Subject: remote-controlled demolition machines, framework tender

We buy equipment for a group of publicly owned water, heating and power utilities. Their crews break out concrete and refractory lining inside pump halls, boiler rooms and tunnels, where falling lumps have hurt people. We want a small machine that works a hydraulic breaker on an arm while the operator stands clear with a radio control. The framework covers 250 machines a year.

It must drive through doorways 850 mm clear and ride in goods lifts that take 1,400 kg, including breaker and oil. From its own centre the tool's tip should reach 3.4 m forward, and 3.7 m above the floor. It must carry tools of up to 200 kg at full reach on a level floor. Crews change tools on site with hand tools. Travel speed should be at least 2.5 km/h, over rubble.

Our breakers need 25 to 45 L/min at up to 150 bar. They have two G1/2 ports and four M16 bolts on 244 x 112 mm. Every site has 400 V three-phase sockets to IEC 60309, 32 A, 3P+E; the drive is to be rated at 15 kW. Exhaust gas is not allowed indoors. Expect wet concrete dust, hose-down cleaning and knocks.

A stop on the machine and one on the control must each cut all motion without relying on software. Since we tender spares separately, use recognised standard sizes for wearing, hydraulic and electrical parts wherever they exist.

Our ceiling is EUR 90,000 per machine with breaker. We assume a maker with the usual shop for this trade: sheet and plate work, welding, machining, gear cutting, heat treatment and coating, with suppliers for castings, forgings, mouldings, rubber, hydraulics and electronics.

The designer's answer:

**What the doorway and the 200 kg tool demand**

The doorway sets the width and the tool sets the footing. A 200 kg tool, with its centre about 3.25 m from the machine's centre, gives 200 x 9.81 x 3.25 = 6.4 kNm. With the arm's own weight I design for about 10 kNm of tilting moment. The breaker takes 45 L/min x 150 bar / 600 = 11.3 kW of oil power, which 15 kW can supply if pump, valves and hoses lose no more than a quarter.

1. **Mains cable, one motor, one pump.** A battery for four hours at 15 kW holds 60 kWh. At about 150 Wh/kg that is 400 kg, which breaks the lift limit. So the machine trails a cable, held clear of the tracks by a swinging arm on the top cover. Electric actuators would still need a pump for the breaker, so every motion is hydraulic. An 18 cm3 load-sensing pump at 2,900 rpm gives 52 L/min. Full flow at 250 bar would ask for 21.8 kW, so the two cannot be used together for long; the starter has an overload trip.

2. **Narrow tracks, wide legs.** Rubber tracks 180 mm wide, 590 mm between centres, make 770 mm. On those alone, the heaviest tool held sideways at full reach would tip the machine. Fixed wider tracks fail at the door. Four folding outriggers put the ankle pins 150 + 680 x cos 8.5° = 823 mm to each side. Each leg gives 5.55 kNm / 0.673 m = 8.2 kN at the foot at 200 bar. The machine with its heaviest tool weighs about 13.5 kN, or 6.7 kN on each of two legs. Full reach toward a corner puts about 9 kN on one leg, which its load-holding valve carries.

3. **The power pack turns with the arm.** If it stayed on the chassis, every arm circuit would have to pass the slewing joint. On the turning deck, motor and tank also act as counterweight. Only pressure, return, load signal, 24 V and data pass the swivel. A 17-tooth pinion drives an 85-tooth ring, 5:1. The 200 cm3 motor at 165 bar gives 525 Nm x 5 x 0.86 = 2.26 kNm, or 0.6 kN sideways at the chisel at full reach.

**An arm that reaches far and still fits under a ceiling**

4. **Three links.** Two links of 1.1 m would meet the reach, but then the tip's place and the chisel's direction leave no freedom to move the elbow away from a pipe or ceiling. Three links, of 750, 1,180 and 750 mm, give that freedom. With arm 1 at 44° and arm 2 at 22°, reach is 360 + 540 + 1,094 + 750 + 1,020 = 3,764 mm.

5. **Both large cylinders push on arm 2.** A cylinder on arm 1 would bend it. With both on arm 2, arm 1 is a strut in its own plane. It still takes twist from side loads, so it is a closed box: 8 mm sides, 10 mm front and back.
   - Cylinder 2 (80/40 mm) pulls 3,770 mm2 x 20 MPa = 75 kN. My estimate for the heaviest tool at full reach is about 50 kN, still to be tested.
   - Arm 3 needs 200 x 9.81 x 1.26 = 2.5 kNm for the tool; its cylinder gives 3.6 kNm, which leaves 1.1 kNm for the arm's own weight.
   - Tool tilt needs 1.0 kNm with the tool's centre 510 mm out, and has 1.65 kNm.

   Load-holding valves on the cylinders keep the arm up if a hose bursts.

6. **Pins of 40 mm at the large cylinders and main pivots.** At 250 bar cylinder 2 pushes 126 kN. Its rod pin sees 63 kN x 31 mm / 6,283 mm3 = 311 MPa. If the two cylinders stall against each other, the joint between arms 1 and 2 carries most at full reach, about 126 x (1 + 92/143) = 207 kN, and its pin 510 MPa. Tempered 42CrMo4 yields at about 650 MPa. Fatigue must be worked out before release. Slit sleeves on tapered pin ends lock the arm's pins in their outer lugs, so wear stays in the replaceable bronze bushes.

7. **Hook and wedge for the tool.** Two plain pins would need both pairs of holes lined up under 200 kg. Instead the tool holder hooks over two bosses, swings in, and a 1:20 wedge draws it home. A hammer and a spring cotter do the job; the hoses need spanners.

**Getting about**

8. **Track drive.** Each 400 cm3 wheel motor turns a 13-tooth sprocket of 60 mm pitch. At 3 km/h both use 51 L/min, nearly all the pump gives. At 160 bar each gives about 0.88 kNm, or 7 kN of pull. A small ram keeps the track taut and can be pushed back 40 mm to release it.

**Oil, dust and stops**

9. **Small tank, large cooler.** The space behind cylinder 2's sweep leaves a tank of about 27 L, half a minute of pump flow. So return oil passes a 300 x 300 mm cooler with a fan. Its heat balance in a hot boiler room is still to be worked out. A 120 mm hatch gives access for cleaning and for the suction strainer.

10. **Stops in hardware.** The machine's button and the radio's stop contacts go by two channels each to a safety relay. It drops two contactors in series and the valves' supply. The processor is not in that chain. The switchgear sits in a gasketed cabinet with sealed cable glands.

**How it is made at 250 a year**

The price ceiling rules out patterns and dies for large pieces.
- Chassis, deck, legs and arms: S355, laser-cut, bent and welded. Joints and ring seats are finished after welding, so distortion does not reach them.
- Pins: 42CrMo4, turned, hardened and ground. Rockers: the same steel, cut from tempered plate.
- Side hoods and skirts: ASA, vacuum formed. This needs draft and rounded corners, but only one-sided moulds. Injection moulds for panels over 1 m long would not pay.
- Tank, guards and cabinet: mostly DC01 sheet.
- Bought: motor (IEC 132), pump (SAE A), cylinders, valves, slewing ring, swivel, tracks, breaker, bushes to ISO 3547, hose ends to ISO 8434-1.

**Order of assembly and service**

1. Fit the lower valve bank and swivel in the chassis.
2. Bolt on the track frames, then the tracks and outriggers; lay the chassis hoses.
3. Fit the slewing ring, deck and slew motor.
4. Lower in motor and pump as one unit, then tank and cooler.
5. Pin on the cylinders and arm, with shims at the pivots.
6. Fit the upper valve bank, deck hoses, cabinet and wiring.
7. Hook on the breaker, then fit the covers.

Hoses follow the arm's sides in clamps, with loops at the joints. The return filter opens under the right hood. Many of the slewing ring's outer screws lie under the power pack, so changing the ring means lifting that out.

**Check against the brief**

- Doorway 850 mm: met, 771 mm over the cover screws, with legs up, hood straight and cable arm trailing.
- Mass 1,400 kg: not yet shown. With the breaker it comes to about 1,265 kg. That is an estimated 1,230 kg for the pieces and 35 kg of oil, against a specified 1,125 kg. With a 200 kg tool it comes to about 1,375 kg, which leaves little in hand, so suppliers must confirm their parts' weights, and the first machine must be weighed.
- Reach forward 3.4 m: met, 3.76 m.
- Reach up 3.7 m: met, 500 + 750 + 1,180 x sin 68° + 750 + 1,020 = 4.11 m without lifting on the legs.
- 200 kg at full reach: missed. By these sums the machine carries the tool, but without a safe margin, and that too is to be tested. The centre of mass is estimated at 760 mm forward, with the soles ending at 832 mm. There is little in hand, and on the tracks alone the arm must stay drawn in. Over the ankle pins it tips at 200 + 1,375 x 63 / 2,427 = 236 kg, while the rule for excavators, 75% of the tipping load, asks for 267 kg. Longer legs and brackets must put pins and soles' ends 920 mm out. Then it tips at 200 + 1,375 x 160 / 2,330 = 294 kg, a tenth above the rule, and each foot still gets 5.55 / 0.77 = 7.2 kN. Still to be worked out is how such legs fold within the doorway's width, keep clear of the hanging plug as the deck turns, and add no more than 1,400 - 1,375 = 25 kg, which is all that the lift leaves with a 200 kg tool.
- Tool change with hand tools: to be tested.
- Speed 2.5 km/h: 3.0 km/h by pump flow before leakage; to be tested over rubble.
- Breaker flow, pressure, ports and bolts: met, with a 45 L/min spool limited to 150 bar, two G1/2 ports and four M16 bolts on 244 x 112 mm.
- 15 kW, 400 V, 32 A: met in running, 28 A for the motor at rated load and 1.5 A for the controls. Starting draws more, so the soft starter's current limit must be matched to the socket's 32 A fuse.
- No exhaust: met, all power comes from the mains.
- Radio control: the receiver is drawn, but the operator's console isn't in the model yet and must be added.
- Dust, hose-down and knocks: to be tested. The plastic hoods are the soft spot, and are screwed on for replacement.
- Stops: from the contacts onward, independent of software by circuit; to be tested. How the bought radio gets from the control's button to its contacts isn't shown. Its supplier must prove that no software is relied on, or another radio must be found.
- Standard spares: missed by the motor, and otherwise partly met. Pump flange, bushes, hose ends, plug and rails follow standards. So do the motor's flange and feet, but EN 50347 puts 15 kW at this speed in frame 160. Ring, swivel, cylinders and tracks are the suppliers' own sizes. Will the buyer take these spares to our drawings?
- EUR 90,000: not costed; a priced parts list must settle it. Welded plate, vacuum-formed covers and catalogue hydraulics serve it.

One risk I don't accept: the joints have no angle sensors, so only the operator's eye keeps a folded tool off an outrigger, or the arm drawn in while the legs are up. Slew, arm and legs need them, and each leg a pressure sensor too, so that the controller stops arm or legs before the tool strikes one or the machine tips. How their leads cross the joints, where they join the CAN bus and what limits each tool sets are still to be worked out.

**Not yet fit to stretch its arm**

The model that follows still has the short stance and the unwatched arm. Both hold up its release. So does the question of spares, since a no would bring a frame 160 motor, whose 350 mm flange finds no room beside the arm.

design.py (build123d, millimetres) builds the pieces and their assembly, and ends with product, the parts list, where each made piece names the folder of its shop programs. Its other words: bodies: what moves as one, the first standing still; joins: how the copies of a body hold; joints: a tree, each at 0 in the pose drawn; stops: copies that meet at the end of a range; loops: pins that close a linkage; couples: gears, screws, belts and cables; cables: drawn only; order: each copy with the way it comes from, and how far; show: about six seconds of the product at work; yearly: how many are made in a year; spec: the ratings, loads, sizes and flows of such a product; drives: what moves each axis; tools: tool points with their payload; harnesses: wires and cables with their ends, holds and runs, cut to length. Part 1 of 6:

FILE: design.py
"""Remote-controlled demolition robot: rubber tracks, four outriggers, slewing power pack, three-part arm and breaker."""
import functools
import math
from contextlib import contextmanager

from build123d import *


SLEW = -26
ARM1_ANGLE, ARM1_RANGE = 132, (58, 137)  # from the end of cylinder 2's stroke to the welded stop
ARM2_ANGLE, ARM2_RANGE = -44, (-132, -42)  # cylinder 1's stroke with arm 1 folded back
ARM2_TOP = -22  # with arm 1 further forward, arm 2 rises until cylinder 2's eye lies in the saddles on arm 1: raised 155 mm on its outriggers, the machine then reaches 4.3 m up
ARM3_ANGLE, ARM3_RANGE = -96, (-100, 23)
TILT_ANGLE, TILT_RANGE = 52, (-34, 120)
LEG_RANGE, FOOT_RANGE = (-22, 80), (-16.5, 27)
CABLE_ARM_ANGLE = -94
CABLE_ARM_RANGE = [-360 - 2 * CABLE_ARM_ANGLE, 0]

# ---- Fasteners, pins and fits
PITCH = {3: 0.5, 4: 0.7, 5: 0.8, 6: 1, 8: 1.25, 10: 1.5, 12: 1.75, 16: 2}
PORT_PITCH = {6: 1, 10: 1, 12: 1.5, 14: 1.5, 16: 1.5, 20: 1.5, 22: 1.5, 24: 1.5, 25: 1.5, 32: 1.5, 33: 2, 42: 2}  # nipples, ports to ISO 9974 and cable glands
CLEAR = {3: 3.4, 4: 4.5, 5: 5.5, 6: 6.6, 8: 9, 10: 11, 12: 13.5, 16: 17.5}
HEX_HEADS = {5: (8, 3.5), 6: (10, 4), 8: (13, 5.3), 10: (16, 6.4), 12: (18, 7.5), 16: (24, 10)}  # across flats, height
NUTS = {5: 4.7, 6: 5.2, 16: 14.8}  # height
CAP_HEADS = {3: (5.5, 3, 2.5), 6: (10, 6, 5), 8: (13, 8, 6), 12: (18, 12, 10)}  # diameter, height, key
BUTTON_HEADS = {5: (9.5, 2.75, 3), 6: (10.5, 3.3, 4), 8: (14, 4.4, 5)}
CIRCLIPS = {25: (23.9, 1.2), 30: (28.6, 1.5), 50: (47, 2)}  # DIN 471: groove, thickness
BUSHES = {30: (34, 30, 45), 40: (44, 40, 55)}  # wrapped bronze, ISO 3547: housing bore, length, flange, which is as thick as the wall
STUD_FLANGE, STUD_HOLE = 0.8, 6.6  # M5 weld studs: the flange's height, and the hole that clears it
MAIN_PIN, PIN, SMALL_PIN = 40, 30, 25
PIN_PLAY, SIDE_PLAY, CUT_PLAY = 0.06, 1, 0.4
FORK_PLAY, BUSH_PROUD, PIN_FLOAT = 2, 0.8, 1.2  # on each side: a bush's flange stands proud of its recess; welded and bent forks are good to 1 mm, and shims take up the rest
SHIMS, SHIM_T = {16: 22, 25: 35, 30: 42, 40: 50}, 1  # DIN 988: outside diameter; the middle one of the thicknesses that the fitter picks from
PIN_TAPER, PIN_SUNK, PIN_THREAD = (12, 3), 1, (10, 20)  # expander ends: length and fall; bolt and its depth
SLEEVE_CAP, SLEEVE_RIM, SLEEVE_LENGTH, CAP_GAP = 7.5, 8, 8, 2.5  # with the taper seated, the cap stands clear of lug and pin for retightening

# ---- Tracks: x forward from the middle, y up from the axles, z outward
GAUGE, AXLE_HEIGHT, WHEELBASE = 590, 150, 900
TRACK_WIDTH, TRACK_PITCH, TRACK_INSIDE, TRACK_CARCASS = 180, 60, 110, 20
SPROCKET_TEETH, WHEEL_T, HUB_D, HUB_BOLTS, DRIVE_BOLTS, DRIVE_SPIGOT = 13, 20, 120, 144, 136, 106
DRIVE_FLANGE, DRIVE_BACK, DRIVE_FLAT = 156, 165, 45  # the wheel motor: flange; brake, gear set and valve behind it, which reach into the tub; its port face
FRAME_GAP, FRAME_T = 124, 10
ROLLER_D, ROLLERS = 90, (-200, 20, 240)
ROLLER_TREAD, ROLLER_SHAFT, ROLLER_BOLT = (31, 58), 32, (16, 25)  # each tread runs outside the track's guide horns; thread and its depth
ROLLER_Y = ROLLER_D / 2 - TRACK_INSIDE
IDLER_HUB, IDLER_SLEEVE, IDLER_BOLTS, YOKE_REACH, RAM_LENGTH = (70, 56), 35, 92, 125, 150
YOKE_GAP = FRAME_GAP - 2 * (SIDE_PLAY + FRAME_T)  # the yoke's arms slide on both frame plates, which take the idler's side load
BULKHEAD_X = -WHEELBASE / 2 + YOKE_REACH + FRAME_T + RAM_LENGTH
RAM_PORT, RAM_PORT_BLOCK, RAM_OIL_WAY = (40, 34), 24, 3  # from the ram's foot and from its axis; a drilling leads from there to behind the piston
RAM_PORT_X, RAM_HOSE_HOLE = BULKHEAD_X - RAM_PORT[0], 24
RAM_BORE, RAM_ROD, RAM_BARREL, RAM_FLANGE, RAM_PISTON = 30, 22, (36, 108), 16, 20
RAM_STROKE, IDLER_BACK = 50, 40  # the idler draws back so far to let the track off; the rest of the stroke takes up its wear
ROOF_Y, ROOF_X, OUTER_END = 68, (-320, 290), 316
TONGUE_R, RIB_T, RIB_DEPTH = 97, 10, 32  # the motor's tongue and its ribs, which pass beside the sprocket
RIB_X = ROOF_X[1] + 1
RIBS = [((RIB_X, ROOF_Y), (490, 82)), ((RIB_X, -58), (490, -100))]
FRAME_BOLTS = [(x, y) for x in (-100, 190) for y in (-5, 40)]
TRACK_COVER_SCREWS = [(x, y) for x in (-370, 265) for y in (-28, 58)]
RAM_BOLTS, RAM_THREAD = [(0, 28), (0, -28)], 19

# ---- Chassis
TUB_HALF, TUB_WIDTH, TUB_FLOOR, TUB_TOP, TUB_T = 654, 396, 88, 309, 6
TUB_BEND, MOTOR_WAY, MOTOR_NOTCH = 14, DRIVE_SPIGOT + 2, (80, 24)  # under each track motor a relief crosses the bend, and drains the tub: length, depth
SEAT_T, END_T, END_TOP = 20, 20, 338
EYES, EYE_D = [(x, y) for x in (-605, 605) for y in (-232, 232)], 36  # for lifting and lashing
SEAT_TOP, PAD_T = TUB_TOP + SEAT_T, (GAUGE - FRAME_GAP - TUB_WIDTH) // 2 - FRAME_T
HATCH_X, HATCH = 440, (300, 260)
HATCH_SCREWS = [(x, y) for x in (-165, 165) for y in (-145, 145)]
LOWER_BANK_X, LOWER_BANK_BODY, LOWER_BANK_PITCH = -HATCH_X, (136, 36, 75), 36  # under the rear lid: half length, half width, height
LOWER_END_PLATE = 122
LOWER_BANK_BOLTS = [(x, y) for x in (-LOWER_END_PLATE, LOWER_END_PLATE) for y in (-47, 47)]
LOWER_SECTIONS = {"rear left outrigger": 12, "rear right outrigger": 12, "front left outrigger": 12, "front right outrigger": 12, "left track": 15, "right track": 15}  # from the rear, with their hoses
WORK_PORTS = {"A": -20, "B": 20}  # across a section of either bank

# ---- Outriggers: x outward from the middle, y up
BRACKET_GAP, BRACKET_T = 158, 12
LEG_X = TUB_HALF + END_T + BRACKET_T + BRACKET_GAP / 2
BRACKET_BOLTS = [(x, y) for x in (-40, 40) for y in (138, 200)]
BRACKET_BOX, BRACKET_BOX_Y = (160, 120, 6, 12), 169  # EN 10219 hollow section between the plates: width, height, wall, corner
SHEAR_PIN, SHEAR_PINS = (20, 30), [(-120, 215), (120, 215)]  # they take one loaded leg's twist
BRACKET_HOSES = (0, 265, 50)  # place and diameter of the hole
LEG_PIVOT, LEG_CYLINDER_BASE, LEG_LENGTH, LEG_ROD_PIN = (150, 150), (90, 290), 680, (520, 5)
LEG_T, LEG_BACK = 6, ((335, 108, 114), (640, 62, 89))  # along, height and width of the back at its two ends
LEG_SIDE = [(0, 0, 42), (LEG_LENGTH, 0, 30), (LEG_LENGTH + 30, -6, 20), (LEG_LENGTH, 0, 30), (648, 20, 0), (327, 70, 0)]
LEG_NOSE, LEG_NOSE_FALL = (50, 44, 70), 42  # the plate that closes the leg: length, width at top and bottom; its slope
NOSE_ARCH = (22, 20)  # the opening in its lower edge: depth, half width
FOOT_HEIGHT, FOOT_T, FOOT_SIZE, FOOT_GRIP = 50, 8, (180, 135), 112
LEG_BOSS_D, ANKLE_D, LEG_BELLY, BELLY_T = 44, 38, (45, 630, -29), 5  # belly plate: from, to, height
LEG_ANGLE = -math.degrees(math.asin((LEG_PIVOT[1] - FOOT_HEIGHT) / LEG_LENGTH))

# ---- Slew
MODULE, RING_TEETH, PINION_TEETH, BACKLASH, PINION_WIDTH = 4, 85, 17, 0.3, 38
PINION_X = -MODULE * (RING_TEETH - PINION_TEETH) / 2
RACE_R, RING_R, RING_HEIGHT, INNER_BOLTS, OUTER_BOLTS = 212, 250, 57, 380, 468
RING_SUNK, SEAT_PILOT, DECK_PILOT = 3, (2 * RACE_R + 0.1, 326), (2 * RING_R + 0.1, 2 * RACE_R - 4)  # the rings' seats, milled after welding: depth; outer and inner diameters
SERVICE_HOLE, SERVICE_D = polar(INNER_BOLTS / 2, -140), 24  # over the inner ring's screws, for a key
TEETH_NIPPLE, RACE_NIPPLES = polar(MODULE * RING_TEETH / 2, 50), (-79, 101)
SLEW_SHAFT, SLEW_KEY = 32, (10, 19.3)  # DIN 6885 key: width, top of the keyway from the axis
SAE_A_PILOT, SAE_A_BOLTS = 82.55, [(0, 53.2), (0, -53.2)]  # SAE J744 A two-bolt flange
SWIVEL_D, SWIVEL_BOLTS, DRIVER_T = 100, 128, 5
SPINDLE_D, SPINDLE_HEAD, SLIP_RING = 60, 80, (48, 28)  # above the deck: the ported head, then the slip ring's diameter and height
SWIVEL_WAYS = {"pressure": (18, -90, 208, 28, -62), "return": (18, -62, 152, 64, -64), "signal": (10, -34, 180, 28, -115)}  # hose; gallery and its port's angle; height and angle on the head
DRIVER_ON_SWIVEL, DRIVER_ON_DECK = [(40, 0), (-40, 0)], [(0, 66), (0, -66)]

# ---- Deck and covers: x forward from the slew axis, y to the left, z up from the floor
DECK_T = 20
DECK_TOP = SEAT_TOP + RING_HEIGHT - 2 * RING_SUNK + DECK_T
HOOD_HALF, SLOT, HOOD_WALL, SEAM = 380, 140, 3.7, 3
HOOD_PLAN = [(-682, 60), (-618, HOOD_HALF, 200), (225, HOOD_HALF, 170), (480, 60)]
CROWN, CROWN_R, CROWN_FALL, SHOULDER_R = (-290, 870), 1900, 4, 120
SKIN_FLOOR, TUCK_R, SKIRT_EDGE = 362, 45, 376
HOOD_EDGE = [(-800, 745), (-486, 724, 14), (-484, 540, 120), (-452, 468, 20), (188, 468, 20), (259, 650, 14), (600, 715)]
PANEL = [(-432, 502, 25), (85, 502, 35), (128, 684, 25), (-160, 716, 1500), (-445, 716, 25)]
PANEL_DEPTH, PANEL_SLOPE = 8, 66
PANEL_PAD = [(-395, 545, 20), (15, 545, 25), (38, 645, 25), (-402, 668, 20)]
LAMP, LAMP_D, VENT = (242, 452), 56, (102, 96, 38)  # lamp: along the front corner, height; vent: from the lamp, length, height
LOUVRES_AT, LOUVRES, LOUVRE_PITCH, LOUVRE = (-595, 321, 590), 5, 44, (16, 6.5)
LOUVRE_COLUMNS = ((0, 150), (120, 62))  # toward the rear: middle, length
CREASES, CREASE_R, CREASE_DEPTH = (482, 503), 30, 2  # above the skirt's lower band: their heights round the rear and the front corner
COVER_T, COVER_REAR, COVER_TOP, COVER_FRONT = 3, -666, 866, -275
COVER_LINE = [(COVER_REAR, SKIRT_EDGE + 6), (COVER_REAR, 832), (-490, COVER_TOP), (COVER_FRONT, COVER_TOP)]
CLEAT_X, CLEAT_Y, CLEAT_SCREWS, CLEAT_FOOT, CLEAT_T = (-430, 120), (-100, 100), (35, 84), 34, 6
CABLE_PIVOT, STOP_BUTTON, PANEL_HOLE = (-410, 0), (-335, -100), 22.3
BRIDGE, BRIDGE_SPINE, HOOD_TOP_SCREW = (30, 240), (-452, 60), 82  # width and half span; rear end and half width; from the slot
EYE_NOTCH, LUG_NOTCH, LUG_NOTCH_Y = 10, 27, (51, 66)  # arm 2's tail swings through the front edge of cover and bridge: depths, and each lug's lane
BRIDGE_GUSSET, FRONT_POST = 40, (-302, -38)  # gussets lead the wings round the notch
CABLE_ARM_LINE = [(-40, 0), (90, 0), (380, 195), (640, 195)]  # the floor between its cheeks
CABLE_CHEEK, CABLE_CHEEK_T = [(72, 0, 4), (90, 0, 28), (215, 84, 150), (425, 176, 25), (462, 104, 45), (535, 104, 45), (600, 184, 60), (668, 184, 20), (668, 244, 36), (450, 244, 120), (150, 88, 150), (72, 30, 8)], 4
BOLLARD_AT, BOLLARD = (500, 151), (76, 70, 100)  # a tube through both cheeks, to which the trailing cable is strapped: outside, bore, length
PLUG_GRIP = 0.08  # its plugs stand this much over the bore with their ribs folded flat
STRAP = (22, 4, 135)  # width, thickness, its tail from the tube's middle
CABLE_COLLAR, CABLE_HUB, CABLE_ARM_HALF = 4, 22, 40
PIVOT_D, PIVOT_BORE, LEAD_WAY = 50, 38, 32  # the lead turns freely in a plastic liner that it fills by a third
LEAD_D, LEAD_CLAMPS, LEAD_GRIP = 18, (440, 615), 17  # the clamps' bore squeezes the sheath
PLUG_TOP, PLUG_LEAN = (-452, -720, 770), 8

# ---- Power pack
MOTOR_AT = (-45, 214, 570)
MOTOR_FLANGE, MOTOR_BOLTS, MOTOR_SPIGOT, MOTOR_SHAFT = 300, 265, 230, 38  # IEC 132 B35
MOTOR_D, MOTOR_LENGTH, MOTOR_HEIGHT, TERMINAL_BOX = 258, 425, 132, (-320, -215)
MOTOR_FEET = [(x, z) for x in (-108, 108) for z in (-89, -267)]
BELL_LENGTH, PUMP_SHAFT, SHAFT_END = 144, 19.05, 80
COUPLING_D, COUPLING_HUB, SPIDER_T = 80, 36, 20
TANK_X, TANK_Y, TANK_HEIGHT, TANK_T, TANK_LID_T, RAIL_T = (-530, -220), (-230, 74), 353, 3, 8, 12  # the front stands behind the sweep of cylinder 2's barrel
TANK_BEVEL = [(-410, TANK_Y[1]), (TANK_X[0], -150)]  # this corner is cut away for the cooler's air
TANK_MID = (sum(TANK_X) / 2, sum(TANK_Y) / 2)
TANK_TOP = DECK_TOP + RAIL_T + TANK_HEIGHT + TANK_LID_T
RAIL_Y, RAIL_BOLTS = (-210, 54), (-180, 180)
TANK_HATCH_AT, FILTER_AT = (-430, -148), (0, -28)  # the filter stands off its hatch's centre, clear of the top cover, and opens under the right hood
BREATHER_AT, SENSOR_AT = (-243, -197), (-328, 25)  # under the right hood, and under the top cover
TANK_HATCH, TANK_HATCH_BOLTS, HATCH_GASKET = (164, 120), 144, (2, 1.6)  # the cleaning cover round the filter: outside, opening; its gasket free and squeezed
FILTER_BOLTS = [(44, 0), (-44, 0)]
SUCTION_AT, GLASS_AT, LEAK_AT, DRAIN_AT = (36, 615), (-110, 730), (-5, 578), (-110, 442)  # y and z on the tank's front
SUCTION_D, SUCTION_WALL, PORT_D, FILLER_D = 32, 3, 16, 33
DIP_PIPE, DIP_TURN, DIP_OUT, DIP_THREAD = (64, 64, 60, 90), 25, 70, 15  # upright, radius and angle of the bend, last straight; turned to the left; outside the wall
TIE_BAR, TIE_BAR_AT, TIES = (132, 24, 4), (-150, 620), range(74, 119, 22)  # on the tank's front, for the cables that rise to its lid
CONDUIT, CONDUIT_Y, CONDUIT_LUGS = (30, 25), (-145, 135), (-72, 66)  # a steel tube takes the motor's cable across the open slot: outside, bore; its ends; its lugs
GREASE_AT, GREASE_BOLTS, GREASE_HEIGHT = (284, -212), [(0, 37), (0, -37)], 190
COOLER_X, COOLER_BOLTS, COOLER_CORE, COOLER_MID = -628, [(0, 168), (0, -168)], (44, 300), 180
COOLER_SEAL, GRILLE, GRILLE_PITCH = (10, 18), (116, 16), 20  # foam between the core and the rear cover: width, free height
BANK_AT, BANK_BODY, BANK_PITCH = (172, -310), (48, 70), 40  # it stands upright, its ports toward the arm: half width, depth
BANK_INLET, BANK_TOP = (8, 48), 320  # above the deck: the inlet plate, the top of the outlet plate
BANK_BOLTS, BANK_PLUG = [(x, z) for x in (-25, 25) for z in (30, 298)], (-54, 95, 288)
STAND, STAND_T = (138, 28), 4  # a channel on the deck: width, flanges
SECTIONS = ("TOOL", "CYL3", "CYL4", "CYL1", "CYL2", "SLEW")  # from the bottom
ELBOWS = {22: (27, 16, 28, 12), 42: (50, 35, 52, 29)}  # swept hose ends, by thread: across flats, tube, ferrule, bore
DECK_CLIPS = [(45, -118), (20, 100), (170, 100), (-62, -45), (190, -88)]
LID_CLIPS = [(-228, -155), (-245, -105), (-435, -50)]

# ---- Electrics: x forward and y up from the middle of the cabinet's back, z into it
CABINET_AT, CABINET, CABINET_T = (-200, -240, 590), (500, 340, 108), 2
CABINET_STEP = 55  # the front half is so much deeper, ahead of the tank
DOOR_FRAME, GASKET, DOOR_GAP = (22, 3), (8, 6), 4  # width and thickness; the bushes' collars stop the door when the foam is squeezed by a third
DOOR, DOOR_RIM, DOOR_Z = (CABINET[0] + 8, CABINET[1] + 8), 12, CABINET[2] + DOOR_FRAME[1] + DOOR_GAP
DOOR_BUSH, DOOR_THREAD = (11, 8, 12), 11  # collar, shank, its length; depth of the blind thread
DOOR_SCREWS = [(x, side * (CABINET[1] / 2 - 8)) for x in (-195, -65, 65, 195) for side in (1, -1)] + [(side * (CABINET[0] / 2 - 8), y) for y in (-75, 75) for side in (1, -1)]
CABINET_FEET = [(-180, 45), (-180, 85), (160, -20), (160, 85)]
DIN_RAIL, RAIL_LENGTH, RAIL_STUDS = (35, 27, 7.5, 1), 192, [(-80, 0), (80, 0)]  # EN 60715 TH 35: width, width of the web, height, thickness
POWER_ROW, TERMINAL_PITCH, CONTROL_PITCH = 62, 14, 5
SWITCHGEAR = {"Circuit breaker": (90, 85, 78), "Contactor": (45, 85, 101), "Soft starter": (45, 125, 150), "Power supply": (65, 124, 127), "Safety relay": (45, 99, 115), "End clamp": (6, 45, 32)}  # catalogue width, height, depth
UNIT_BACK, TIERS, TIER_STEP = 3, (0.4, 0.75), 10  # from the wall; both rows of terminals as shares of a unit's depth; the upper one is set back
ROWS = {(-130, 0): ("End clamp", "Circuit breaker", "Contactor", "Contactor", "End clamp"),
        (130, -CABINET_STEP): ("End clamp", "Soft starter", "End clamp", "Power supply", "End clamp", "Safety relay", "End clamp")}  # each rail's middle and depth, and what it carries
END_STUDS, BACK_STUDS = {"mains": (100, 1), "door": (-40, 1), "frame": (-100, -1), "cover": (10, -1)}, {"motor": (22, 10), "power supply": (125, -65)}  # earth: y and the way along x; x and y
STUD_Z, DECK_EARTH, DOOR_EARTH, COVER_EARTH, RING_LUG, LOCK_WASHER_T = 30, (-515, -270), (-170, -20), (-440, -110), 1, 0.7
RADIO_AT, RADIO_STUDS = (-110, -237), [(0, 38), (0, -38)]  # on the cabinet's roof
CABLE_D, VALVE_CABLE_D = 7, 12
GLAND_SIZES = {16: (20, CABLE_D), 20: (24, VALVE_CABLE_D), 25: (30, LEAD_D)}  # by thread: across flats, the cable that it seals on
END_GLANDS = {"supply": (25, -1, 138, 50), "valves": (20, 1, -110, -25)}  # thread, end, y, z
BACK_GLANDS = {"motor": (25, 22, 107), "stop button": (16, 180, 146), "radio stop": (16, 214, 146), "fan": (16, 50, -100), "oil": (16, 84, -100), "radio": (16, 118, -100), "slip ring": (16, 152, -100),
               "left light": (16, 100, -136), "right light": (16, 200, -136)}  # thread, place
SWITCH_AT, SWITCH_BOX, SWITCH_NECK = (124, 85), (76, 96, 60), 16  # the main switch: up the top cover's rear slope, and to the left
CONTROLLER_AT, CONTROLLER, CONTROLLER_FLOOR = (-120, -82), (190, 130, 24), 6
CONTROLLER_STUDS = [(x, y) for x in (-88, 88) for y in (-58, 58)]
BOARD, BOARD_CORNER, BOARD_LIFT, RUN_LAMP = (160, 100, 1.6), 5, 6, (33, -2)
BOARD_SCREWS = [(x, y) for x in (-74, 0, 74) for y in (-44, 44)]
PLUG_SERIES = {"Mini-Fit": (4.2, 5.5), "Micro-Fit": (3, 3), "JST VH": (3.96, 0)}  # pitch, and from row to row
SOCKETS = {"J1": (52, 30, "Mini-Fit", 2), "J2": (-45, -30, "Mini-Fit", 8), "J3": (-20, 30, "Mini-Fit", 4), "J4": (24, 30, "Mini-Fit", 3), "J5": (60, -30, "Micro-Fit", 3), "J6": (42, -30, "Micro-Fit", 1),
           "J7": (9, -30, "JST VH", 4), "J8": (-12, -30, "Micro-Fit", 2), "J9": (26, -30, "Mini-Fit", 1)}  # middle, series, pins in a row: no plug fits another's socket
FUSES, FUSE_Y = {"STOP": (44, 7.5), "AUX": (53, 7.5), "LOGIC": (62, 2)}, 12  # mini blade fuses in holders: x, amps
SOLENOIDS = [f"{section}_{way}" for section in SECTIONS for way in "AB"]
PINOUT = {"J1": ["GND", "GND", "+24V", "+24V"], "J2": [*SOLENOIDS, "GND", "GND", "LOGIC", "PRESSURE"], "J3": ["GND", "GND", "GND", "LOGIC", "START", "COIL", "READY", "REARM"],
          "J4": ["LOGIC", "GND", "GND", "SAFE", "STOP", "STOP"], "J5": ["LOGIC", "GND", "CANH", "CANL"], "J6": ["OIL", "GND"], "J7": ["SAFE", "GND", "CANH", "CANL"], "J8": ["LIGHTS", "LIGHTS", "AUX", "AUX"], "J9": ["FAN", "AUX"]}

# ---- Arm: each link has x from its pivot to the next and y toward its back
ARM1_PIVOT, ARM1, ARM2, ARM3 = (360, 500), 750, 1180, 750
CYLINDER1_BASE, CYLINDER2_BASE = (528, 517), (115, 505)  # cylinder 2's base
CYLINDER1_ROD, CYLINDER2_ROD, CYLINDER3_BASE = (312, -47), (-127, 57), (468, -80)
CYLINDER3_ROD, CYLINDER4_BASE, ROCKER_PIVOT = (134, -149), (-7, 116), (630, 0)
ROCKER, CYLINDER4_ROD, PUSH_LINK, HOLDER_PIN = 265, (179, 53), 165, (105, -70)
ARM_T, WEB_T, ARM_WIDTH, FORK_GAP, CHEEK_T, ROCKER_T = 8, 6, 100, 110, 15, 12
ARM_INSIDE, ARM2_WIDTH, BOSS_LENGTH = ARM_WIDTH - 2 * ARM_T, FORK_GAP + 2 * ARM_T, FORK_GAP - 2 * FORK_PLAY
MAIN_BOSS_D, BOSS_D, INNER_EYE = 66, 52, ARM_INSIDE - 2 * FORK_PLAY
CHEEK = [(60, DECK_TOP, 0), (425, DECK_TOP, 0), (*CYLINDER1_BASE, 46), (420, 545, 50), (*CYLINDER2_BASE, 52)]
ARM_STOP, ARM_STOP_AT = (60, 20), 85  # width and thickness; along arm 1
SADDLE_X, SADDLE_WRAP = (592, 665), 35  # foot on arm 1's back; degrees to each side of the eye's path
CHEEK_WAYS, CHEEK_WAY_D = {"rear": (175, 450), "front": (265, 450)}, 70  # a crimped end passes each grommet beside the other hoses
ARM1_SIDE = [(0, 0, 46), (190, -545, -500), (610, -16, 60), (ARM1, 0, 48), (540, -44, 120)]
# The slew twists arm 1, so its front and back run from boss to boss and close the box
ARM1_FRONT, ARM1_BACK_Y, WEB_FIT = ((25, -31), (630, -68), (ARM1 - 5, -42)), 31, 0.1
ARM1_BACK_X = math.sqrt((MAIN_BOSS_D / 2 + WEB_FIT) ** 2 - ARM1_BACK_Y ** 2)
ARM1_BACK = ((ARM1_BACK_X, ARM1_BACK_Y), (ARM1 - ARM1_BACK_X, ARM1_BACK_Y))
ARM1_WEB_T, ARM1_DRAIN, WEB_BEND = 10, (28, 10), 2.5  # the drain: along the back, diameter; inner radius of a web's bend, in thicknesses
ARM1_SLOTS = [(130, 55, 24), (235, 55, 24), (525, 80, 24)]  # along the front, length, width; the last keeps off the bend
ARM2_BACK = ((130, 80, ARM2_WIDTH), (1070, 56, ARM2_WIDTH))
RELIEFS = [(1089, 29, -20), (109, 53, -20)]  # round, where the bends of the back end
ARM2_SIDE = [(*CYLINDER2_ROD, 41), (-80, 10, 45), (475, -72, 64), (860, -450, -400), (ARM2, 0, 46), (1140, 16, 30), RELIEFS[0], (1068, 26, 0), (130, 50, 0), RELIEFS[1], (50, 40, 30), (-20, 210, -145)]
DOUBLER_T, NOSE_DOUBLER = 10, [(900, -10, 36), (ARM2, 0, 41)]  # doublers bridge the reliefs at nose and tail
DOUBLER = [(*CYLINDER2_ROD, 36), (-80, 10, 40), (240, -50, 36), (240, 16, 34), (70, 20, 48), (-20, 210, -150)]
ARM2_BELLY = ((140, 6), (1030, -32))
ARM3_SIDE = [(0, 0, 50), (-20, -170, -100), (*CYLINDER3_ROD, 38), (320, -152, -100), (ARM3, 0, 41), (130, 135, -72), (*CYLINDER4_BASE, 34)]
NOSE_SEAT, NIPPLE_SLOT = BOSS_D / 2 + WEB_FIT, (40, 18)  # top and belly pass the rockers' boss and end on the nose's; a grease gun reaches through the belly
ARM3_TOP, ARM3_BELLY = ((45, 44), (360, NOSE_SEAT), (ARM3, NOSE_SEAT)), ((45, -54), (ARM3, -NOSE_SEAT - WEB_T))
ROCKER_SIDE = [(0, 0, 36), (125, -88, -115), (ROCKER, 0, 35), (*CYLINDER4_ROD, 36), (115, 5, 88)]
HOLDER_GAP, HOLDER_DROP, HOLDER_PLATE, TOOL_X = 164, 150, (290, 230, 20), 25
# The hitch is pinned to arm 3 and the push link. The holder's horns hook over its rear bosses, the front ones lie in its saddles, and a wedge draws them home.
HITCH_WIDTH, HITCH_COLLAR, HOOK_R = FORK_GAP + 2 * CHEEK_T, 60, BOSS_D / 2 + 0.05
HITCH_SIDE = [(0, 0, 31), (-14, -98, 22), (76, -124, 20), (*HOLDER_PIN, 36)]
HOLDER_CHEEK = [(-113, -HOLDER_DROP, 0), (162, -HOLDER_DROP, 0), (150, -72, 12), (*HOLDER_PIN, -HOOK_R), (42, -62, 35), (0, 0, -HOOK_R), (22, 53, 23), (-2, -36, 111)]
HOLDER_WINDOW, HOOK_SWING = (-66, -110, 52, 30), 25  # hooked on, the tool swings so far into the saddles
WEDGE_AT, WEDGE_LEAN = (62, -110), -18  # the middle of its straight edge, which bears on both cheeks
WEDGE_T, WEDGE_WIDTH, WEDGE_TAPER, WEDGE_HALF, WEDGE_SLOT = 15, 36, 1 / 20, 128, 46  # its width at the middle; half its length; the slots' length
WEDGE_SEAT, CLIP_WIRE, CLIP_HOLE = (30, 20), 4, 4.2  # the hitch's bar that it bears on: width, thickness; the clip through its tip
CLIP_Y = HOLDER_GAP / 2 + CHEEK_T + CLIP_HOLE / 2
CLIP_PITCH, CLIP_STEPS = 8, range(-1, 3)  # a row of holes: the clip takes the one next to the cheek, however deep the wedge seats
HOLDER_RIB, HOLDER_RIBS = (104, 18, 12), [(-54, 34), (-24, -20)]  # length, height, thickness; their middles, from the wedge's edge
TOOL_BOLTS = [(x, y) for x in (-122, 122) for y in (-56, 56)]
BREAKER_FLANGE, BREAKER_LENGTH, CHISEL_D, CHISEL_TIP = 24, 570, 50, 850
CHISEL_FLOAT, RUN_UP = 20, 25  # the work pushes the chisel back; above it the piston has its run-up, 250 J at 10 kN
BLOW = CHISEL_FLOAT + RUN_UP
BREAKER_ROWS = [(24, -70, 98, 70), (190, -68, 94, 66), (250, -62, 84, 62), (355, -58, 60, 58), (415, -76, 60, 58), (460, -72, 60, 58), (505, -62, 62, 58)]  # depth, back, front, half width
CHISEL_NECK = (19, 420, 30)  # half width, depth of its upper shoulder, height of the retainers
BREAKER_PORT = (98, -95, 26)  # out from the middle, height, lean

# Cylinders: bore, tube, rod, closed length, stroke, base pin, rod pin, width of the base eye
CYLINDERS = {1: (70, 80, 40, 604, 458, MAIN_PIN, MAIN_PIN, BOSS_LENGTH), 2: (80, 92, 40, 515, 315, MAIN_PIN, MAIN_PIN, BOSS_LENGTH), 3: (63, 75, 35, 538, 360, PIN, PIN, BOSS_LENGTH),
             4: (63, 75, 35, 612, 202, PIN, PIN, INNER_EYE), 5: (63, 73, 35, 400, 237, PIN, PIN, 140)}
ROD_EYES, EYE_WALL = {1: BOSS_LENGTH, 2: BOSS_LENGTH, 3: INNER_EYE, 4: BOSS_LENGTH, 5: 72}, 11  # widths; from the pin to the outside
BARRELS = {1: 570, 2: 420, 3: 509, 4: 460, 5: 345}  # from the base pin to the gland's face
VALVES = {1: (150, 1, 0), 2: (110, 1, -45), 3: (400, -1, 0), 4: (170, -1, 0), 5: (115, 1, 55)}  # load-holding valve: along the barrel, side; degrees from there to its pipes; cylinder 2's lie to the left, clear of the motor's conduit
BANJOS, BANJO_TAIL = {3: (80, 175), 4: (68, 180)}, 30  # angled hose ends on its flanks: out from the middle, the way they point
VALVE_BLOCK, PIPE_D, PIPE_BORE, PIPE_LIFT = (60, 42, 68), 12, 8, 7  # steel pipes lead from it to both ends of the barrel
GUARD_PADS = {1: (-50, (90, 400)), 3: (-66, (150, 440)), 4: (46, (70, 300)), 5: (84, (65, 172))}  # side and height, places along the barrel
NECK, BASE_END, PISTON, GLAND, PAD_THREAD, GUARD_T = 28, 10, 26, 34, 10, 3
SEAL_SQUEEZE = 0.8
GUARD4_BACK, GUARD4_TOP, GUARD4_BEVEL = ((-550, 120), (40, 152)), 58, 12  # from the rod's pin, and width: its tail rides over the cap, its ears lie outside the rockers
GUARD4_EAR, GUARD4_WAIST, GUARD4_TONGUE = 36, (-350, 10, 1000), (-30, 24, 44)  # radius; place, height and radius of the lower edge's arch; the back between the rockers: from, to, half width
GUARD4_CAP, GUARD_LAP, GLIDE = (-34, 108), 50, (16, 6, 5.5)  # the cap over the base pin: rear end, width; it stays this far under the guard at full stroke; head, hole and height of its glides
GLIDE_CATCH = (0.5, 4, 2)  # barb, lead-in and slit
CAP_END = sum(CYLINDERS[4][3:5]) + GUARD4_BACK[0][0] + GUARD_LAP
ROD_GUARD_SCREWS, GLIDES = (-14, 12), [(CAP_END - 16, -22), (CAP_END - 16, 22)]

# Straight hose ends to ISO 8434-1, by the hose's outside diameter: size, port thread, across flats, ferrule, bore, length
HOSE_ENDS = {10: ("6L", 10, 14, 14, 4, 45), 12: ("8L", 12, 17, 17, 6, 50), 15: ("10L", 14, 19, 20, 8, 55), 18: ("12L", 16, 22, 24, 10, 60), 22: ("15L", 22, 27, 28, 12, 65)}
END_STUD, END_PORT = 10, 12  # length of the stud, depth of its port
# In bar, for consumers rated under the pump's 250: the section's own load-sensing limit, and its port reliefs, which refill the other side
PRESSURE_LIMITS = {"breaker": (150, 170), "slew": (165, 180), "track": (160, 180)}

# Hose clamps: place on the link, and the way that the hoses run
HOSES = (15, 12, 22, 15)  # outside diameters, from the arm's back to its belly: cylinder 4, the chisel's grease, the breaker, cylinder 3
UNION = (-30, 130)  # its ends
HOSE_LANES, MID_LANES, CLAMP_HALF, CLAMP_EDGE = (50, 20, -15, -50), (34, 15, -9, -34), 21, 16  # at unions, on bare hose; from the outer lanes to the screws
ARM1_CLAMP, MID_CLAMP, END_CLAMP = (415, -10, -123, HOSE_LANES), (404, -18, 0, MID_LANES), (1000, -50, 0, HOSE_LANES)
JOINT_BOW, CYLINDER3_BOW, CYLINDER4_BOW = (-40, 15, 102), (630, -150, 100), (32, 68, 94)  # slack for the joints' travel and for the hoses' shortening under pressure: on the link, and out from its middle
SHIELD_T, SHIELD_X, SHIELD_SCREW = 6, (900, 1130), (925, 0)
LAMP_BRACKET_X, LAMP_BRACKET_SCREWS = 682, [(0, 16), (0, -16)]
LAMP_BAR, LAMP_BAR_Y, LAMP_BAR_MITRE = (50, 40), (-52, 120), 25  # along the arm, height; its ends, from the right; the slope of the right one
VISOR_T, VISOR_THREAD = 5, 18
VISOR_LINE, VISOR_Y, VISOR_SCREWS = [(25, 8), (25, 52), (-16, 84)], (34, 130), (56, 100)  # along the arm and out from its back


# ---- Sketches and features that many pieces share

BELOW, ABOVE = (Align.CENTER, Align.CENTER, Align.MAX), (Align.CENTER, Align.CENTER, Align.MIN)


def polar(radius, degrees, about=(0, 0)):
    return about[0] + radius * math.cos(math.radians(degrees)), about[1] + radius * math.sin(math.radians(degrees))


def heading(a, b):
    return math.degrees(math.atan2(b[1] - a[1], b[0] - a[0]))


def bolt_circle(d, count, first=0):
    return [polar(d / 2, first + 360 * k / count) for k in range(count)]


def moved(spots, by):
    return [(x + by[0], y + by[1]) for x, y in spots]


def facing(at, normal, across=None):
    return Location(Plane(origin=at, x_dir=across, z_dir=normal) if across else Plane(origin=at, z_dir=normal))


def outline(corners):
    """A polygon; a third number rounds that corner."""
    with BuildSketch() as sketch:
        with BuildLine():
            Polyline(*[corner[:2] for corner in corners], close=True)
        make_face()
        for x, y, radius in (corner for corner in corners if len(corner) == 3):
            fillet(sketch.vertices().sort_by_distance((x, y, 0))[0], radius)
    return sketch.sketch


def outward(a, b):
    """The way that the tangent from one circle to the next faces."""
    return heading(a, b) - math.degrees(math.acos((a[2] - b[2]) / math.dist(a[:2], b[:2])))


def taut(circles):
    """The shape inside a band drawn anticlockwise round circles (x, y, radius); one with a negative radius presses it in."""
    spans = [(polar(a[2], outward(a, b), a), polar(b[2], outward(a, b), b)) for a, b in zip(circles, circles[1:] + circles[:1])]
    with BuildSketch() as sketch:
        with BuildLine():
            for (start, end), (onward, _) in zip(spans, spans[1:] + spans[:1]):
                straight = Line(start, end)
                if math.dist(end, onward) > 1e-6:
                    TangentArc(end, onward, tangent=straight % 1)
        make_face()
    return sketch.sketch


def rectangle(x0, x1, y0, y1, radius=0):
    return outline([(x, y, radius)[:3 if radius else 2] for x, y in ((x0, y0), (x1, y0), (x1, y1), (x0, y1))])


def oblong(length, width, radius=0):
    return rectangle(-length / 2, length / 2, -width / 2, width / 2, radius)


def plate(face, t, holes=(), windows=()):
    """A flat piece on z = 0. holes: (diameter, places); windows: (x, y, length, height)."""
    with BuildPart() as part:
        with BuildSketch():
            add(face)
            for d, spots in holes:
                with Locations(*spots):
                    Circle(d / 2, mode=Mode.SUBTRACT)
            for x, y, length, height in windows:
                with Locations((x, y)):
                    RectangleRounded(length, height, min(length, height, 60) / 5, mode=Mode.SUBTRACT)
        extrude(amount=t)
    return part.part


def turned(profile):
    with BuildPart() as part:
        with BuildSketch(Plane.XZ):
            add(outline(profile))
        revolve(axis=Axis.Z)
    return part.part


def tube(d, bore, length, lead=1):
    """Centred on the origin, with a lead-in on every edge."""
    with BuildPart() as part:
        Cylinder(d / 2, length)
        Hole(bore / 2)
        if lead:
            chamfer(part.edges().filter_by(GeomType.CIRCLE), lead)
    return part.part


def beside(line, gap):
    """The line that runs at that gap to the left of a line of corners, whose radii grow or shrink with it."""
    ways = [heading(a, b) for a, b in zip(line, line[1:])]
    turns = [0, *((b - a + 180) % 360 - 180 for a, b in zip(ways, ways[1:])), 0]
    return [(*polar(gap / math.cos(math.radians(turn / 2)), way + turn / 2 + 90, corner), *(r - math.copysign(1, turn) * gap for r in corner[2:]))
            for corner, way, turn in zip(line, [ways[0], *ways], turns)]


def strip(line, t, *radii):
    """The section of a bent sheet that lies to the left of a line, with these inner radii (the last holds for the rest)."""
    left = [(heading(b, c) - heading(a, b)) % 360 < 180 for a, b, c in zip(line, line[1:], line[2:])]
    line = [line[0], *((*corner, radii[min(k, len(radii) - 1)] + t * left[k]) for k, corner in enumerate(line[1:-1])), line[-1]]
    return outline(line + beside(line, t)[::-1])


def channel(back, depth, t, radius, bevel):
    """A bent channel with bevelled shoulders, open toward -y. back: x, y and width at its two ends."""
    (x0, y0, w0), (x1, y1, w1) = back
    run = Vector(x1 - x0, y1 - y0)
    top, taper, solids = Plane((x0, y0, 0), run, (-run.Y, run.X, 0)), (w1 - w0) / 2 / run.length, []
    for inset in (0, t):
        side = [(x, w0 / 2 + taper * x - inset * math.hypot(1, taper)) for x in (-inset, run.length + inset)]
        with BuildPart() as solid:
            with BuildSketch(top.offset(-inset)):
                Polygon(*[(x, -y) for x, y in side], *side[::-1], align=None)
            extrude(amount=-depth)
            lengthwise = lambda: solid.edges().filter_by(lambda e: abs((e % 0).dot(top.x_dir)) > 0.9).sort_by(Axis.Y)
            chamfer(lengthwise()[-2:], bevel - inset * (1 - math.tan(math.pi / 8)))
            fillet(lengthwise()[-4:], radius + t - inset)
        solids.append(solid.part)
    with BuildPart() as part:
        add(solids[0])
        add(solids[1], mode=Mode.SUBTRACT)
    return part.part


def gear(teeth, root, tip, thinner):
    """Involute teeth at 20 degrees, one on +x."""
    pitch = MODULE * teeth / 2
    base = pitch * math.cos(math.radians(20))
    involute = lambda r: math.degrees(math.tan(math.acos(base / r)) - math.acos(base / r))
    half = lambda r: 90 / teeth - math.degrees(thinner / 2 / pitch) + involute(pitch) - involute(max(r, base))
    low, foot = max(root, base), half(root) + math.degrees(0.3 * MODULE / root) * (root < base)
    with BuildLine() as tooth:
        for side in (-1, 1):
            ThreePointArc(*[polar(r, side * half(r)) for r in (low, (low + tip) / 2, tip)])
            if root < base:
                flank = Line(*[polar(r, side * half(r)) for r in (base, root + 0.5 * MODULE)])
                TangentArc(flank @ 1, polar(root, side * foot), tangent=flank % 1)
        Line(polar(tip, -half(tip)), polar(tip, half(tip)))
        Line(polar(root, foot), polar(root, 360 / teeth - foot))
    return Face(Wire([edge.rotate(Axis.Z, 360 * k / teeth) for k in range(teeth) for edge in tooth.edges()]))


def rod(d, z0, z1, sides=0):
    """A round or hexagon bar along z; d across flats."""
    with BuildPart() as part:
        with BuildSketch(Plane.XY.offset(z0)):
            RegularPolygon(d / 2, sides, major_radius=False) if sides else Circle(d / 2)
        extrude(amount=z1 - z0)
    return part.part


def block(x0, x1, y0, y1, z0, z1, radius=0):
    with BuildPart() as part:
        with BuildSketch(Plane.XY.offset(z0)):
            add(rectangle(x0, x1, y0, y1, radius))
        extrude(amount=z1 - z0)
    return part.part


# ---- Standard parts

def make_hexagon_bolt(d, length):
    with BuildPart() as bolt:
        add(rod(HEX_HEADS[d][0], 0, HEX_HEADS[d][1], 6))
        Cylinder(d / 2, length, align=BELOW)
    return bolt.part


def make_socket_screw(d, length, heads):
    across, height, key = heads[d]
    with BuildPart() as screw:
        Cylinder(across / 2, height, align=ABOVE)
        fillet(screw.edges().sort_by(Axis.Z)[-1], height * (0.8 if heads is BUTTON_HEADS else 0.1))
        add(rod(key, height * 0.45, height, 6), mode=Mode.SUBTRACT)
        Cylinder(d / 2, length, align=BELOW)
    return screw.part


def make_nut(d, flats, height):
    with BuildPart() as nut:
        add(rod(flats, 0, height, 6))
        Hole(d / 2)
    return nut.part


def make_washer(d, bore, t):
    return turned([(bore / 2, 0), (d / 2, 0), (d / 2, t), (bore / 2, t)])


def make_circlip(d):
    groove, t = CIRCLIPS[d]
    with BuildPart() as clip:
        with BuildSketch():
            Circle(groove / 2 + d / 8)
            with Locations((groove / 2 + 2.5, 0)):
                RectangleRounded(5, 12, 1.5)
                Rectangle(12, 2, mode=Mode.SUBTRACT)
            Circle(groove / 2, mode=Mode.SUBTRACT)
        extrude(amount=t)
    return clip.part


def flange_recess(d):
    """Diameter and depth of the recess for a bush's flange."""
    return BUSHES[d][2] + 1, (BUSHES[d][0] - d) / 2 - BUSH_PROUD


def bush_housing(d, pin, length):
    (recess, depth), r, end = flange_recess(pin), BUSHES[pin][0] / 2, length / 2
    half = [(r, end - depth - 1), (r + 1, end - depth), (recess / 2, end - depth), (recess / 2, end), (d / 2 - 1, end), (d / 2, end - 1)]
    return turned([(x, -z) for x, z in half[::-1]] + half)


def make_bush(d):
    """Its thrust flange stands on z = 0."""
    outside, length, flange = BUSHES[d]
    r, t = outside / 2, (outside - d) / 2
    return turned([(d / 2, -length), (r - 0.4, -length), (r, 1 - length), (r, 0), (flange / 2, 0), (flange / 2, t), (d / 2 + 0.5, t), (d / 2, t - 0.5)])


def make_grease_nipple():
    with BuildPart() as nipple:
        add(turned([(0, -6), (3, -6), (3, 3), (2.3, 5.5), (3.25, 7.5), (2, 10), (0, 10)]))
        add(rod(7, 0, 3, 6))
    return nipple.part

def make_pillar(d, across, height, stud, sides=6):
    """A standoff or rubber mount: tapped on top, and with a stud or a second thread below."""
    with BuildPart() as pillar:
        add(rod(across, 0, height, sides))
        add(rod(d, height - min(2 * d, height - 1), height), mode=Mode.SUBTRACT)
        add(rod(d, -stud, 0) if stud else rod(d, 0, 2 * d), mode=Mode.ADD if stud else Mode.SUBTRACT)
    return pillar.part


def clip_eye(d):
    return 0, d / 2 + 10, d / 2 + 2


def make_cable_clip(d):
    """A lined P-clip: its screw on z, its cable along x."""
    with BuildPart() as clip:
        add(block(-7, 7, -7, clip_eye(d)[1], 0, 2))
        Hole(CLEAR[6] / 2)
        with Locations(facing(clip_eye(d), (1, 0, 0))):
            Cylinder(d / 2 + 1.9, 14)
            Cylinder(d / 2 + 0.1, 14, mode=Mode.SUBTRACT)
    return clip.part


def make_hose_end(d):
    """A stud adaptor with the hose's swivel nut and ferrule; the port's face is z = 0."""
    _, thread, flats, ferrule, bore, length = HOSE_ENDS[d]
    with BuildPart() as end:
        add(rod(thread, -END_STUD, length))
        for z0, z1 in ((0, 6), (9, 23)):
            add(rod(flats, z0, z1, 6))
        add(rod(ferrule, 26, length))
        Hole(bore / 2)
    return end.part


def ported(body, ports):
    """With a spot-faced, tapped port for each hose end. ports: by name, the hose's diameter and the port's face."""
    with BuildPart() as part:
        add(body)
        for d, at in ports.values():
            _, thread, flats, *_ = HOSE_ENDS[d]
            with Locations(at):
                add(rod(thread, -END_PORT, 0), mode=Mode.SUBTRACT)
                add(rod(flats + 5, 0, 8), mode=Mode.SUBTRACT)
    return part.part


def make_weld_stud(d, length):
    return turned([(0, 0), (d / 2 + 0.75, 0), (d / 2 + 0.75, STUD_FLANGE), (d / 2, STUD_FLANGE), (d / 2, length), (0, length)])


def make_expander_sleeve(d):
    (length, fall), rim = PIN_TAPER, d / 2 + SLEEVE_RIM
    cone = lambda z: ((d - PIN_PLAY) / 2 - fall * (1 + (z + PIN_SUNK) / length), z)
    with BuildPart() as sleeve:
        add(turned([(5.5, CAP_GAP), cone(CAP_GAP), cone(-SLEEVE_LENGTH), (d / 2, -SLEEVE_LENGTH), (d / 2, CAP_GAP), (rim, CAP_GAP), (rim, SLEEVE_CAP - 1.5), (rim - 1.5, SLEEVE_CAP), (5.5, SLEEVE_CAP)]))
        with PolarLocations(0, 2, 0, 180):
            add(block(-rim, rim, -0.75, 0.75, -SLEEVE_LENGTH, CAP_GAP), mode=Mode.SUBTRACT)
    return sleeve.part


# ---- Pins

def make_expander_pin(d, grip):
    r, end, (length, fall), (bolt, depth) = (d - PIN_PLAY) / 2, grip / 2 - PIN_SUNK, PIN_TAPER, PIN_THREAD
    half = [(r, end - length), (r - fall, end), (bolt / 2, end), (bolt / 2, end - depth), (0, end - depth)]
    return turned([(x, -z) for x, z in half[::-1]] + half)


def make_clipped_pin(d, grip):
    r, seat, (groove, t) = (d - PIN_PLAY) / 2, grip / 2 + PIN_FLOAT, CIRCLIPS[d]
    half = [(r, seat), (groove / 2, seat), (groove / 2, seat + t + 0.1), (r, seat + t + 0.1), (r, seat + 4), (r - 1, seat + 5), (0, seat + 5)]
    return turned([(x, -z) for x, z in half[::-1]] + half)


# ---- Chassis

def make_chassis_tub():
    half = TUB_WIDTH / 2
    with BuildPart() as tub:
        with BuildSketch(Plane.YZ):
            add(strip([(-half, TUB_TOP), (-half, TUB_FLOOR), (half, TUB_FLOOR), (half, TUB_TOP)], TUB_T, TUB_BEND))
        extrude(amount=TUB_HALF, both=True)
        for x, d in ((RAM_PORT_X, RAM_HOSE_HOLE), (WHEELBASE / 2, MOTOR_WAY)):
            with Locations(facing((x, 0, AXLE_HEIGHT), (0, 1, 0))):
                Hole(d / 2)
        with Locations(*[(WHEELBASE / 2, side * half, TUB_FLOOR) for side in (1, -1)]):
            Box(MOTOR_NOTCH[0], 2 * MOTOR_NOTCH[1], 2 * MOTOR_NOTCH[1], mode=Mode.SUBTRACT)
        with Locations(*moved(LOWER_BANK_BOLTS, (LOWER_BANK_X, 0))):
            Hole(3)
    return tub.part


def make_ring_seat():
    with BuildSketch() as face:
        Rectangle(2 * TUB_HALF, TUB_WIDTH + 12)
        Circle(RACE_R + 12)
        for x, y in EYES:
            with Locations(Pos(x, y) * Rot(0, 0, 180 * (y < 0))):
                add(taut([(-48, -40, 0), (48, -40, 0), (0, 0, EYE_D)]))
    lids = [spot for x in (-HATCH_X, HATCH_X) for spot in moved(HATCH_SCREWS, (x, 0))]
    with BuildPart() as seat:
        add(plate(face.sketch, SEAT_T, [(12, bolt_circle(INNER_BOLTS, 16, 11.25)), (SWIVEL_D + 1, [(0, 0)]), (EYE_D, EYES), (8, bolt_circle(SWIVEL_BOLTS, 4, 45) + lids)], [(x, 0, *HATCH) for x in (-HATCH_X, HATCH_X)]))
        with Locations((0, 0, SEAT_T - RING_SUNK)):
            add(make_washer(*SEAT_PILOT, RING_SUNK), mode=Mode.SUBTRACT)
    return seat.part


def bracket_pins():
    return [(side * x, y) for x, y in (LEG_PIVOT, LEG_CYLINDER_BASE) for side in (-1, 1)]


def make_chassis_end():
    half = TUB_WIDTH / 2 + 8
    return plate(rectangle(-half, half, TUB_FLOOR - 8, END_TOP, 20), END_T, [(16, BRACKET_BOLTS), (46, bracket_pins()), (SHEAR_PIN[0], SHEAR_PINS), (BRACKET_HOSES[2] + 16, [BRACKET_HOSES[:2]])])


def make_frame_pad():
    return plate(rectangle(-35, 35, -30, 70, 8), PAD_T, [(16, [(0, y) for _, y in FRAME_BOLTS[:2]])])


def make_chassis_lid():
    return plate(oblong(HATCH[0] + 60, HATCH[1] + 60, 15), COVER_T, [(CLEAR[8], HATCH_SCREWS)])


def lower_section(name):
    return LOWER_BANK_PITCH * (list(LOWER_SECTIONS).index(name) - 2.5)


def lower_bank_ports():
    length, half, top = LOWER_BANK_BODY
    return {**{f"{name} {way}": (d, Pos(lower_section(name), y, top)) for name, d in LOWER_SECTIONS.items() for way, y in WORK_PORTS.items()},
            **{name: (18, facing((length, y, 28), (1, 0, 0))) for name, y in (("pressure", -20), ("return", 20))}, "signal": (10, Pos(LOWER_END_PLATE, 0, top)),
            **{f"{name} ram": (10, facing((LOWER_END_PLATE, side * half, 56), (0, side, 0))) for name, side in (("left", 1), ("right", -1))}}


def make_lower_valve_bank():
    length, half, top = LOWER_BANK_BODY
    with BuildPart() as bank:
        add(block(-length, length, -half, half, 0, top))
        with Locations((LOWER_END_PLATE, 0), (-LOWER_END_PLATE, 0)):
            add(block(-14, 14, -56, 56, 0, 10))
        for name in LOWER_SECTIONS:
            with Locations(facing((lower_section(name), 0, 28), (0, 1, 0))):
                Cylinder(14, 2 * half + 84)  # solenoids
            if "track" in name:
                with Locations(facing((lower_section(name), 0, 58), (0, 1, 0))):
                    add(rod(17, -half - 14, half + 14, 6))  # port reliefs
        with Locations(*LOWER_BANK_BOLTS):
            Hole(CLEAR[6] / 2)
    return ported(bank.part, lower_bank_ports())


# ---- Tracks

def round_the_track(pitches):
    """The place on the track's inner face so many pitches on from the sprocket's lowest tooth: x outward, y onward."""
    straight, curve = WHEELBASE / TRACK_PITCH, SPROCKET_TEETH / 2
    lap, rest = divmod(pitches, straight + curve)
    return Rot(0, 0, 180 * lap) * Pos(WHEELBASE / 2, 0) * Rot(0, 0, 180 * min(rest, curve) / curve - 90) * Pos(TRACK_INSIDE, TRACK_PITCH * max(rest - curve, 0))


def make_rubber_track():
    links, half, tread = SPROCKET_TEETH + 2 * WHEELBASE // TRACK_PITCH, TRACK_WIDTH / 2, AXLE_HEIGHT - TRACK_INSIDE
    lug = outline([(TRACK_CARCASS - 3, -19), (tread, -11), (tread, 11), (TRACK_CARCASS - 3, 19)])
    horn = outline([(3, -13), (3, 13), (-17, 7), (-17, -7)])
    with BuildPart() as track:
        with BuildSketch():
            SlotCenterToCenter(WHEELBASE, 2 * (TRACK_INSIDE + TRACK_CARCASS))
            SlotCenterToCenter(WHEELBASE, 2 * TRACK_INSIDE, mode=Mode.SUBTRACT)
        extrude(amount=half, both=True)
        for shape, step, z0, z1 in ((lug, 0, 14, half), (lug, 0.5, -half, -14), (horn, 0.5, 14, 28), (horn, 0.5, -28, -14)):
            with Locations(*[round_the_track(k + step) * Pos(0, 0, z0) for k in range(links)]):
                add(plate(shape, z1 - z0))
        with Locations(*[round_the_track(k) for k in range(links)]):
            add(block(-3, TRACK_CARCASS + 2, -15, 15, -12, 12), mode=Mode.SUBTRACT)  # the sprocket's teeth enter between the steel cores
    return track.part


def make_sprocket():
    with BuildSketch() as face:
        Circle(TRACK_INSIDE)
        with PolarLocations(TRACK_INSIDE, SPROCKET_TEETH, -90):
            add(outline([(-3, -14), (17, -7, 4), (17, 7, 4), (-3, 14)]))
    return plate(face.sketch, WHEEL_T, [(HUB_D + CUT_PLAY, [(0, 0)]), (CLEAR[10], bolt_circle(HUB_BOLTS, 6))])


TRACK_MOTOR_PORTS = {way: (15, facing((-DRIVE_FLAT, 0, z - FRAME_GAP / 2 - DRIVE_BACK), (-1, 0, 0))) for way, z in (("A", 18), ("B", 58))}


def make_track_motor_case():
    face, back = -FRAME_GAP / 2, -FRAME_GAP / 2 - DRIVE_BACK
    with BuildPart() as case:
        add(rod(DRIVE_SPIGOT, back, face))
        add(rod(DRIVE_FLANGE, face, face + 20))
        add(rod(60, face + 20, 50))
        add(block(-DRIVE_SPIGOT, -DRIVE_FLAT, -40, 40, back, back + 76), mode=Mode.SUBTRACT)
        with Locations(*bolt_circle(DRIVE_BOLTS, 6)):
            add(rod(10, face, face + 20), mode=Mode.SUBTRACT)
    return ported(case.part, TRACK_MOTOR_PORTS)


def make_track_motor_hub():
    seat, back, r = -WHEEL_T / 2, 20.2 - FRAME_GAP / 2, HUB_D / 2
    with BuildPart() as hub:
        add(turned([(30.05, back), (r, back), (r, seat - 16), (83, seat - 16), (83, seat), (r, seat), (r, 72, 12), (0, 72), (0, 50.2), (30.05, 50.2)]))
        with Locations(*bolt_circle(HUB_BOLTS, 6)):
            Hole(5)
        with Locations((28, 0), (-28, 0)):
            add(rod(14, 72, 76, 6))  # oil plugs
    return hub.part


def roller_pins():
    return [(x, ROLLER_Y) for x in ROLLERS]
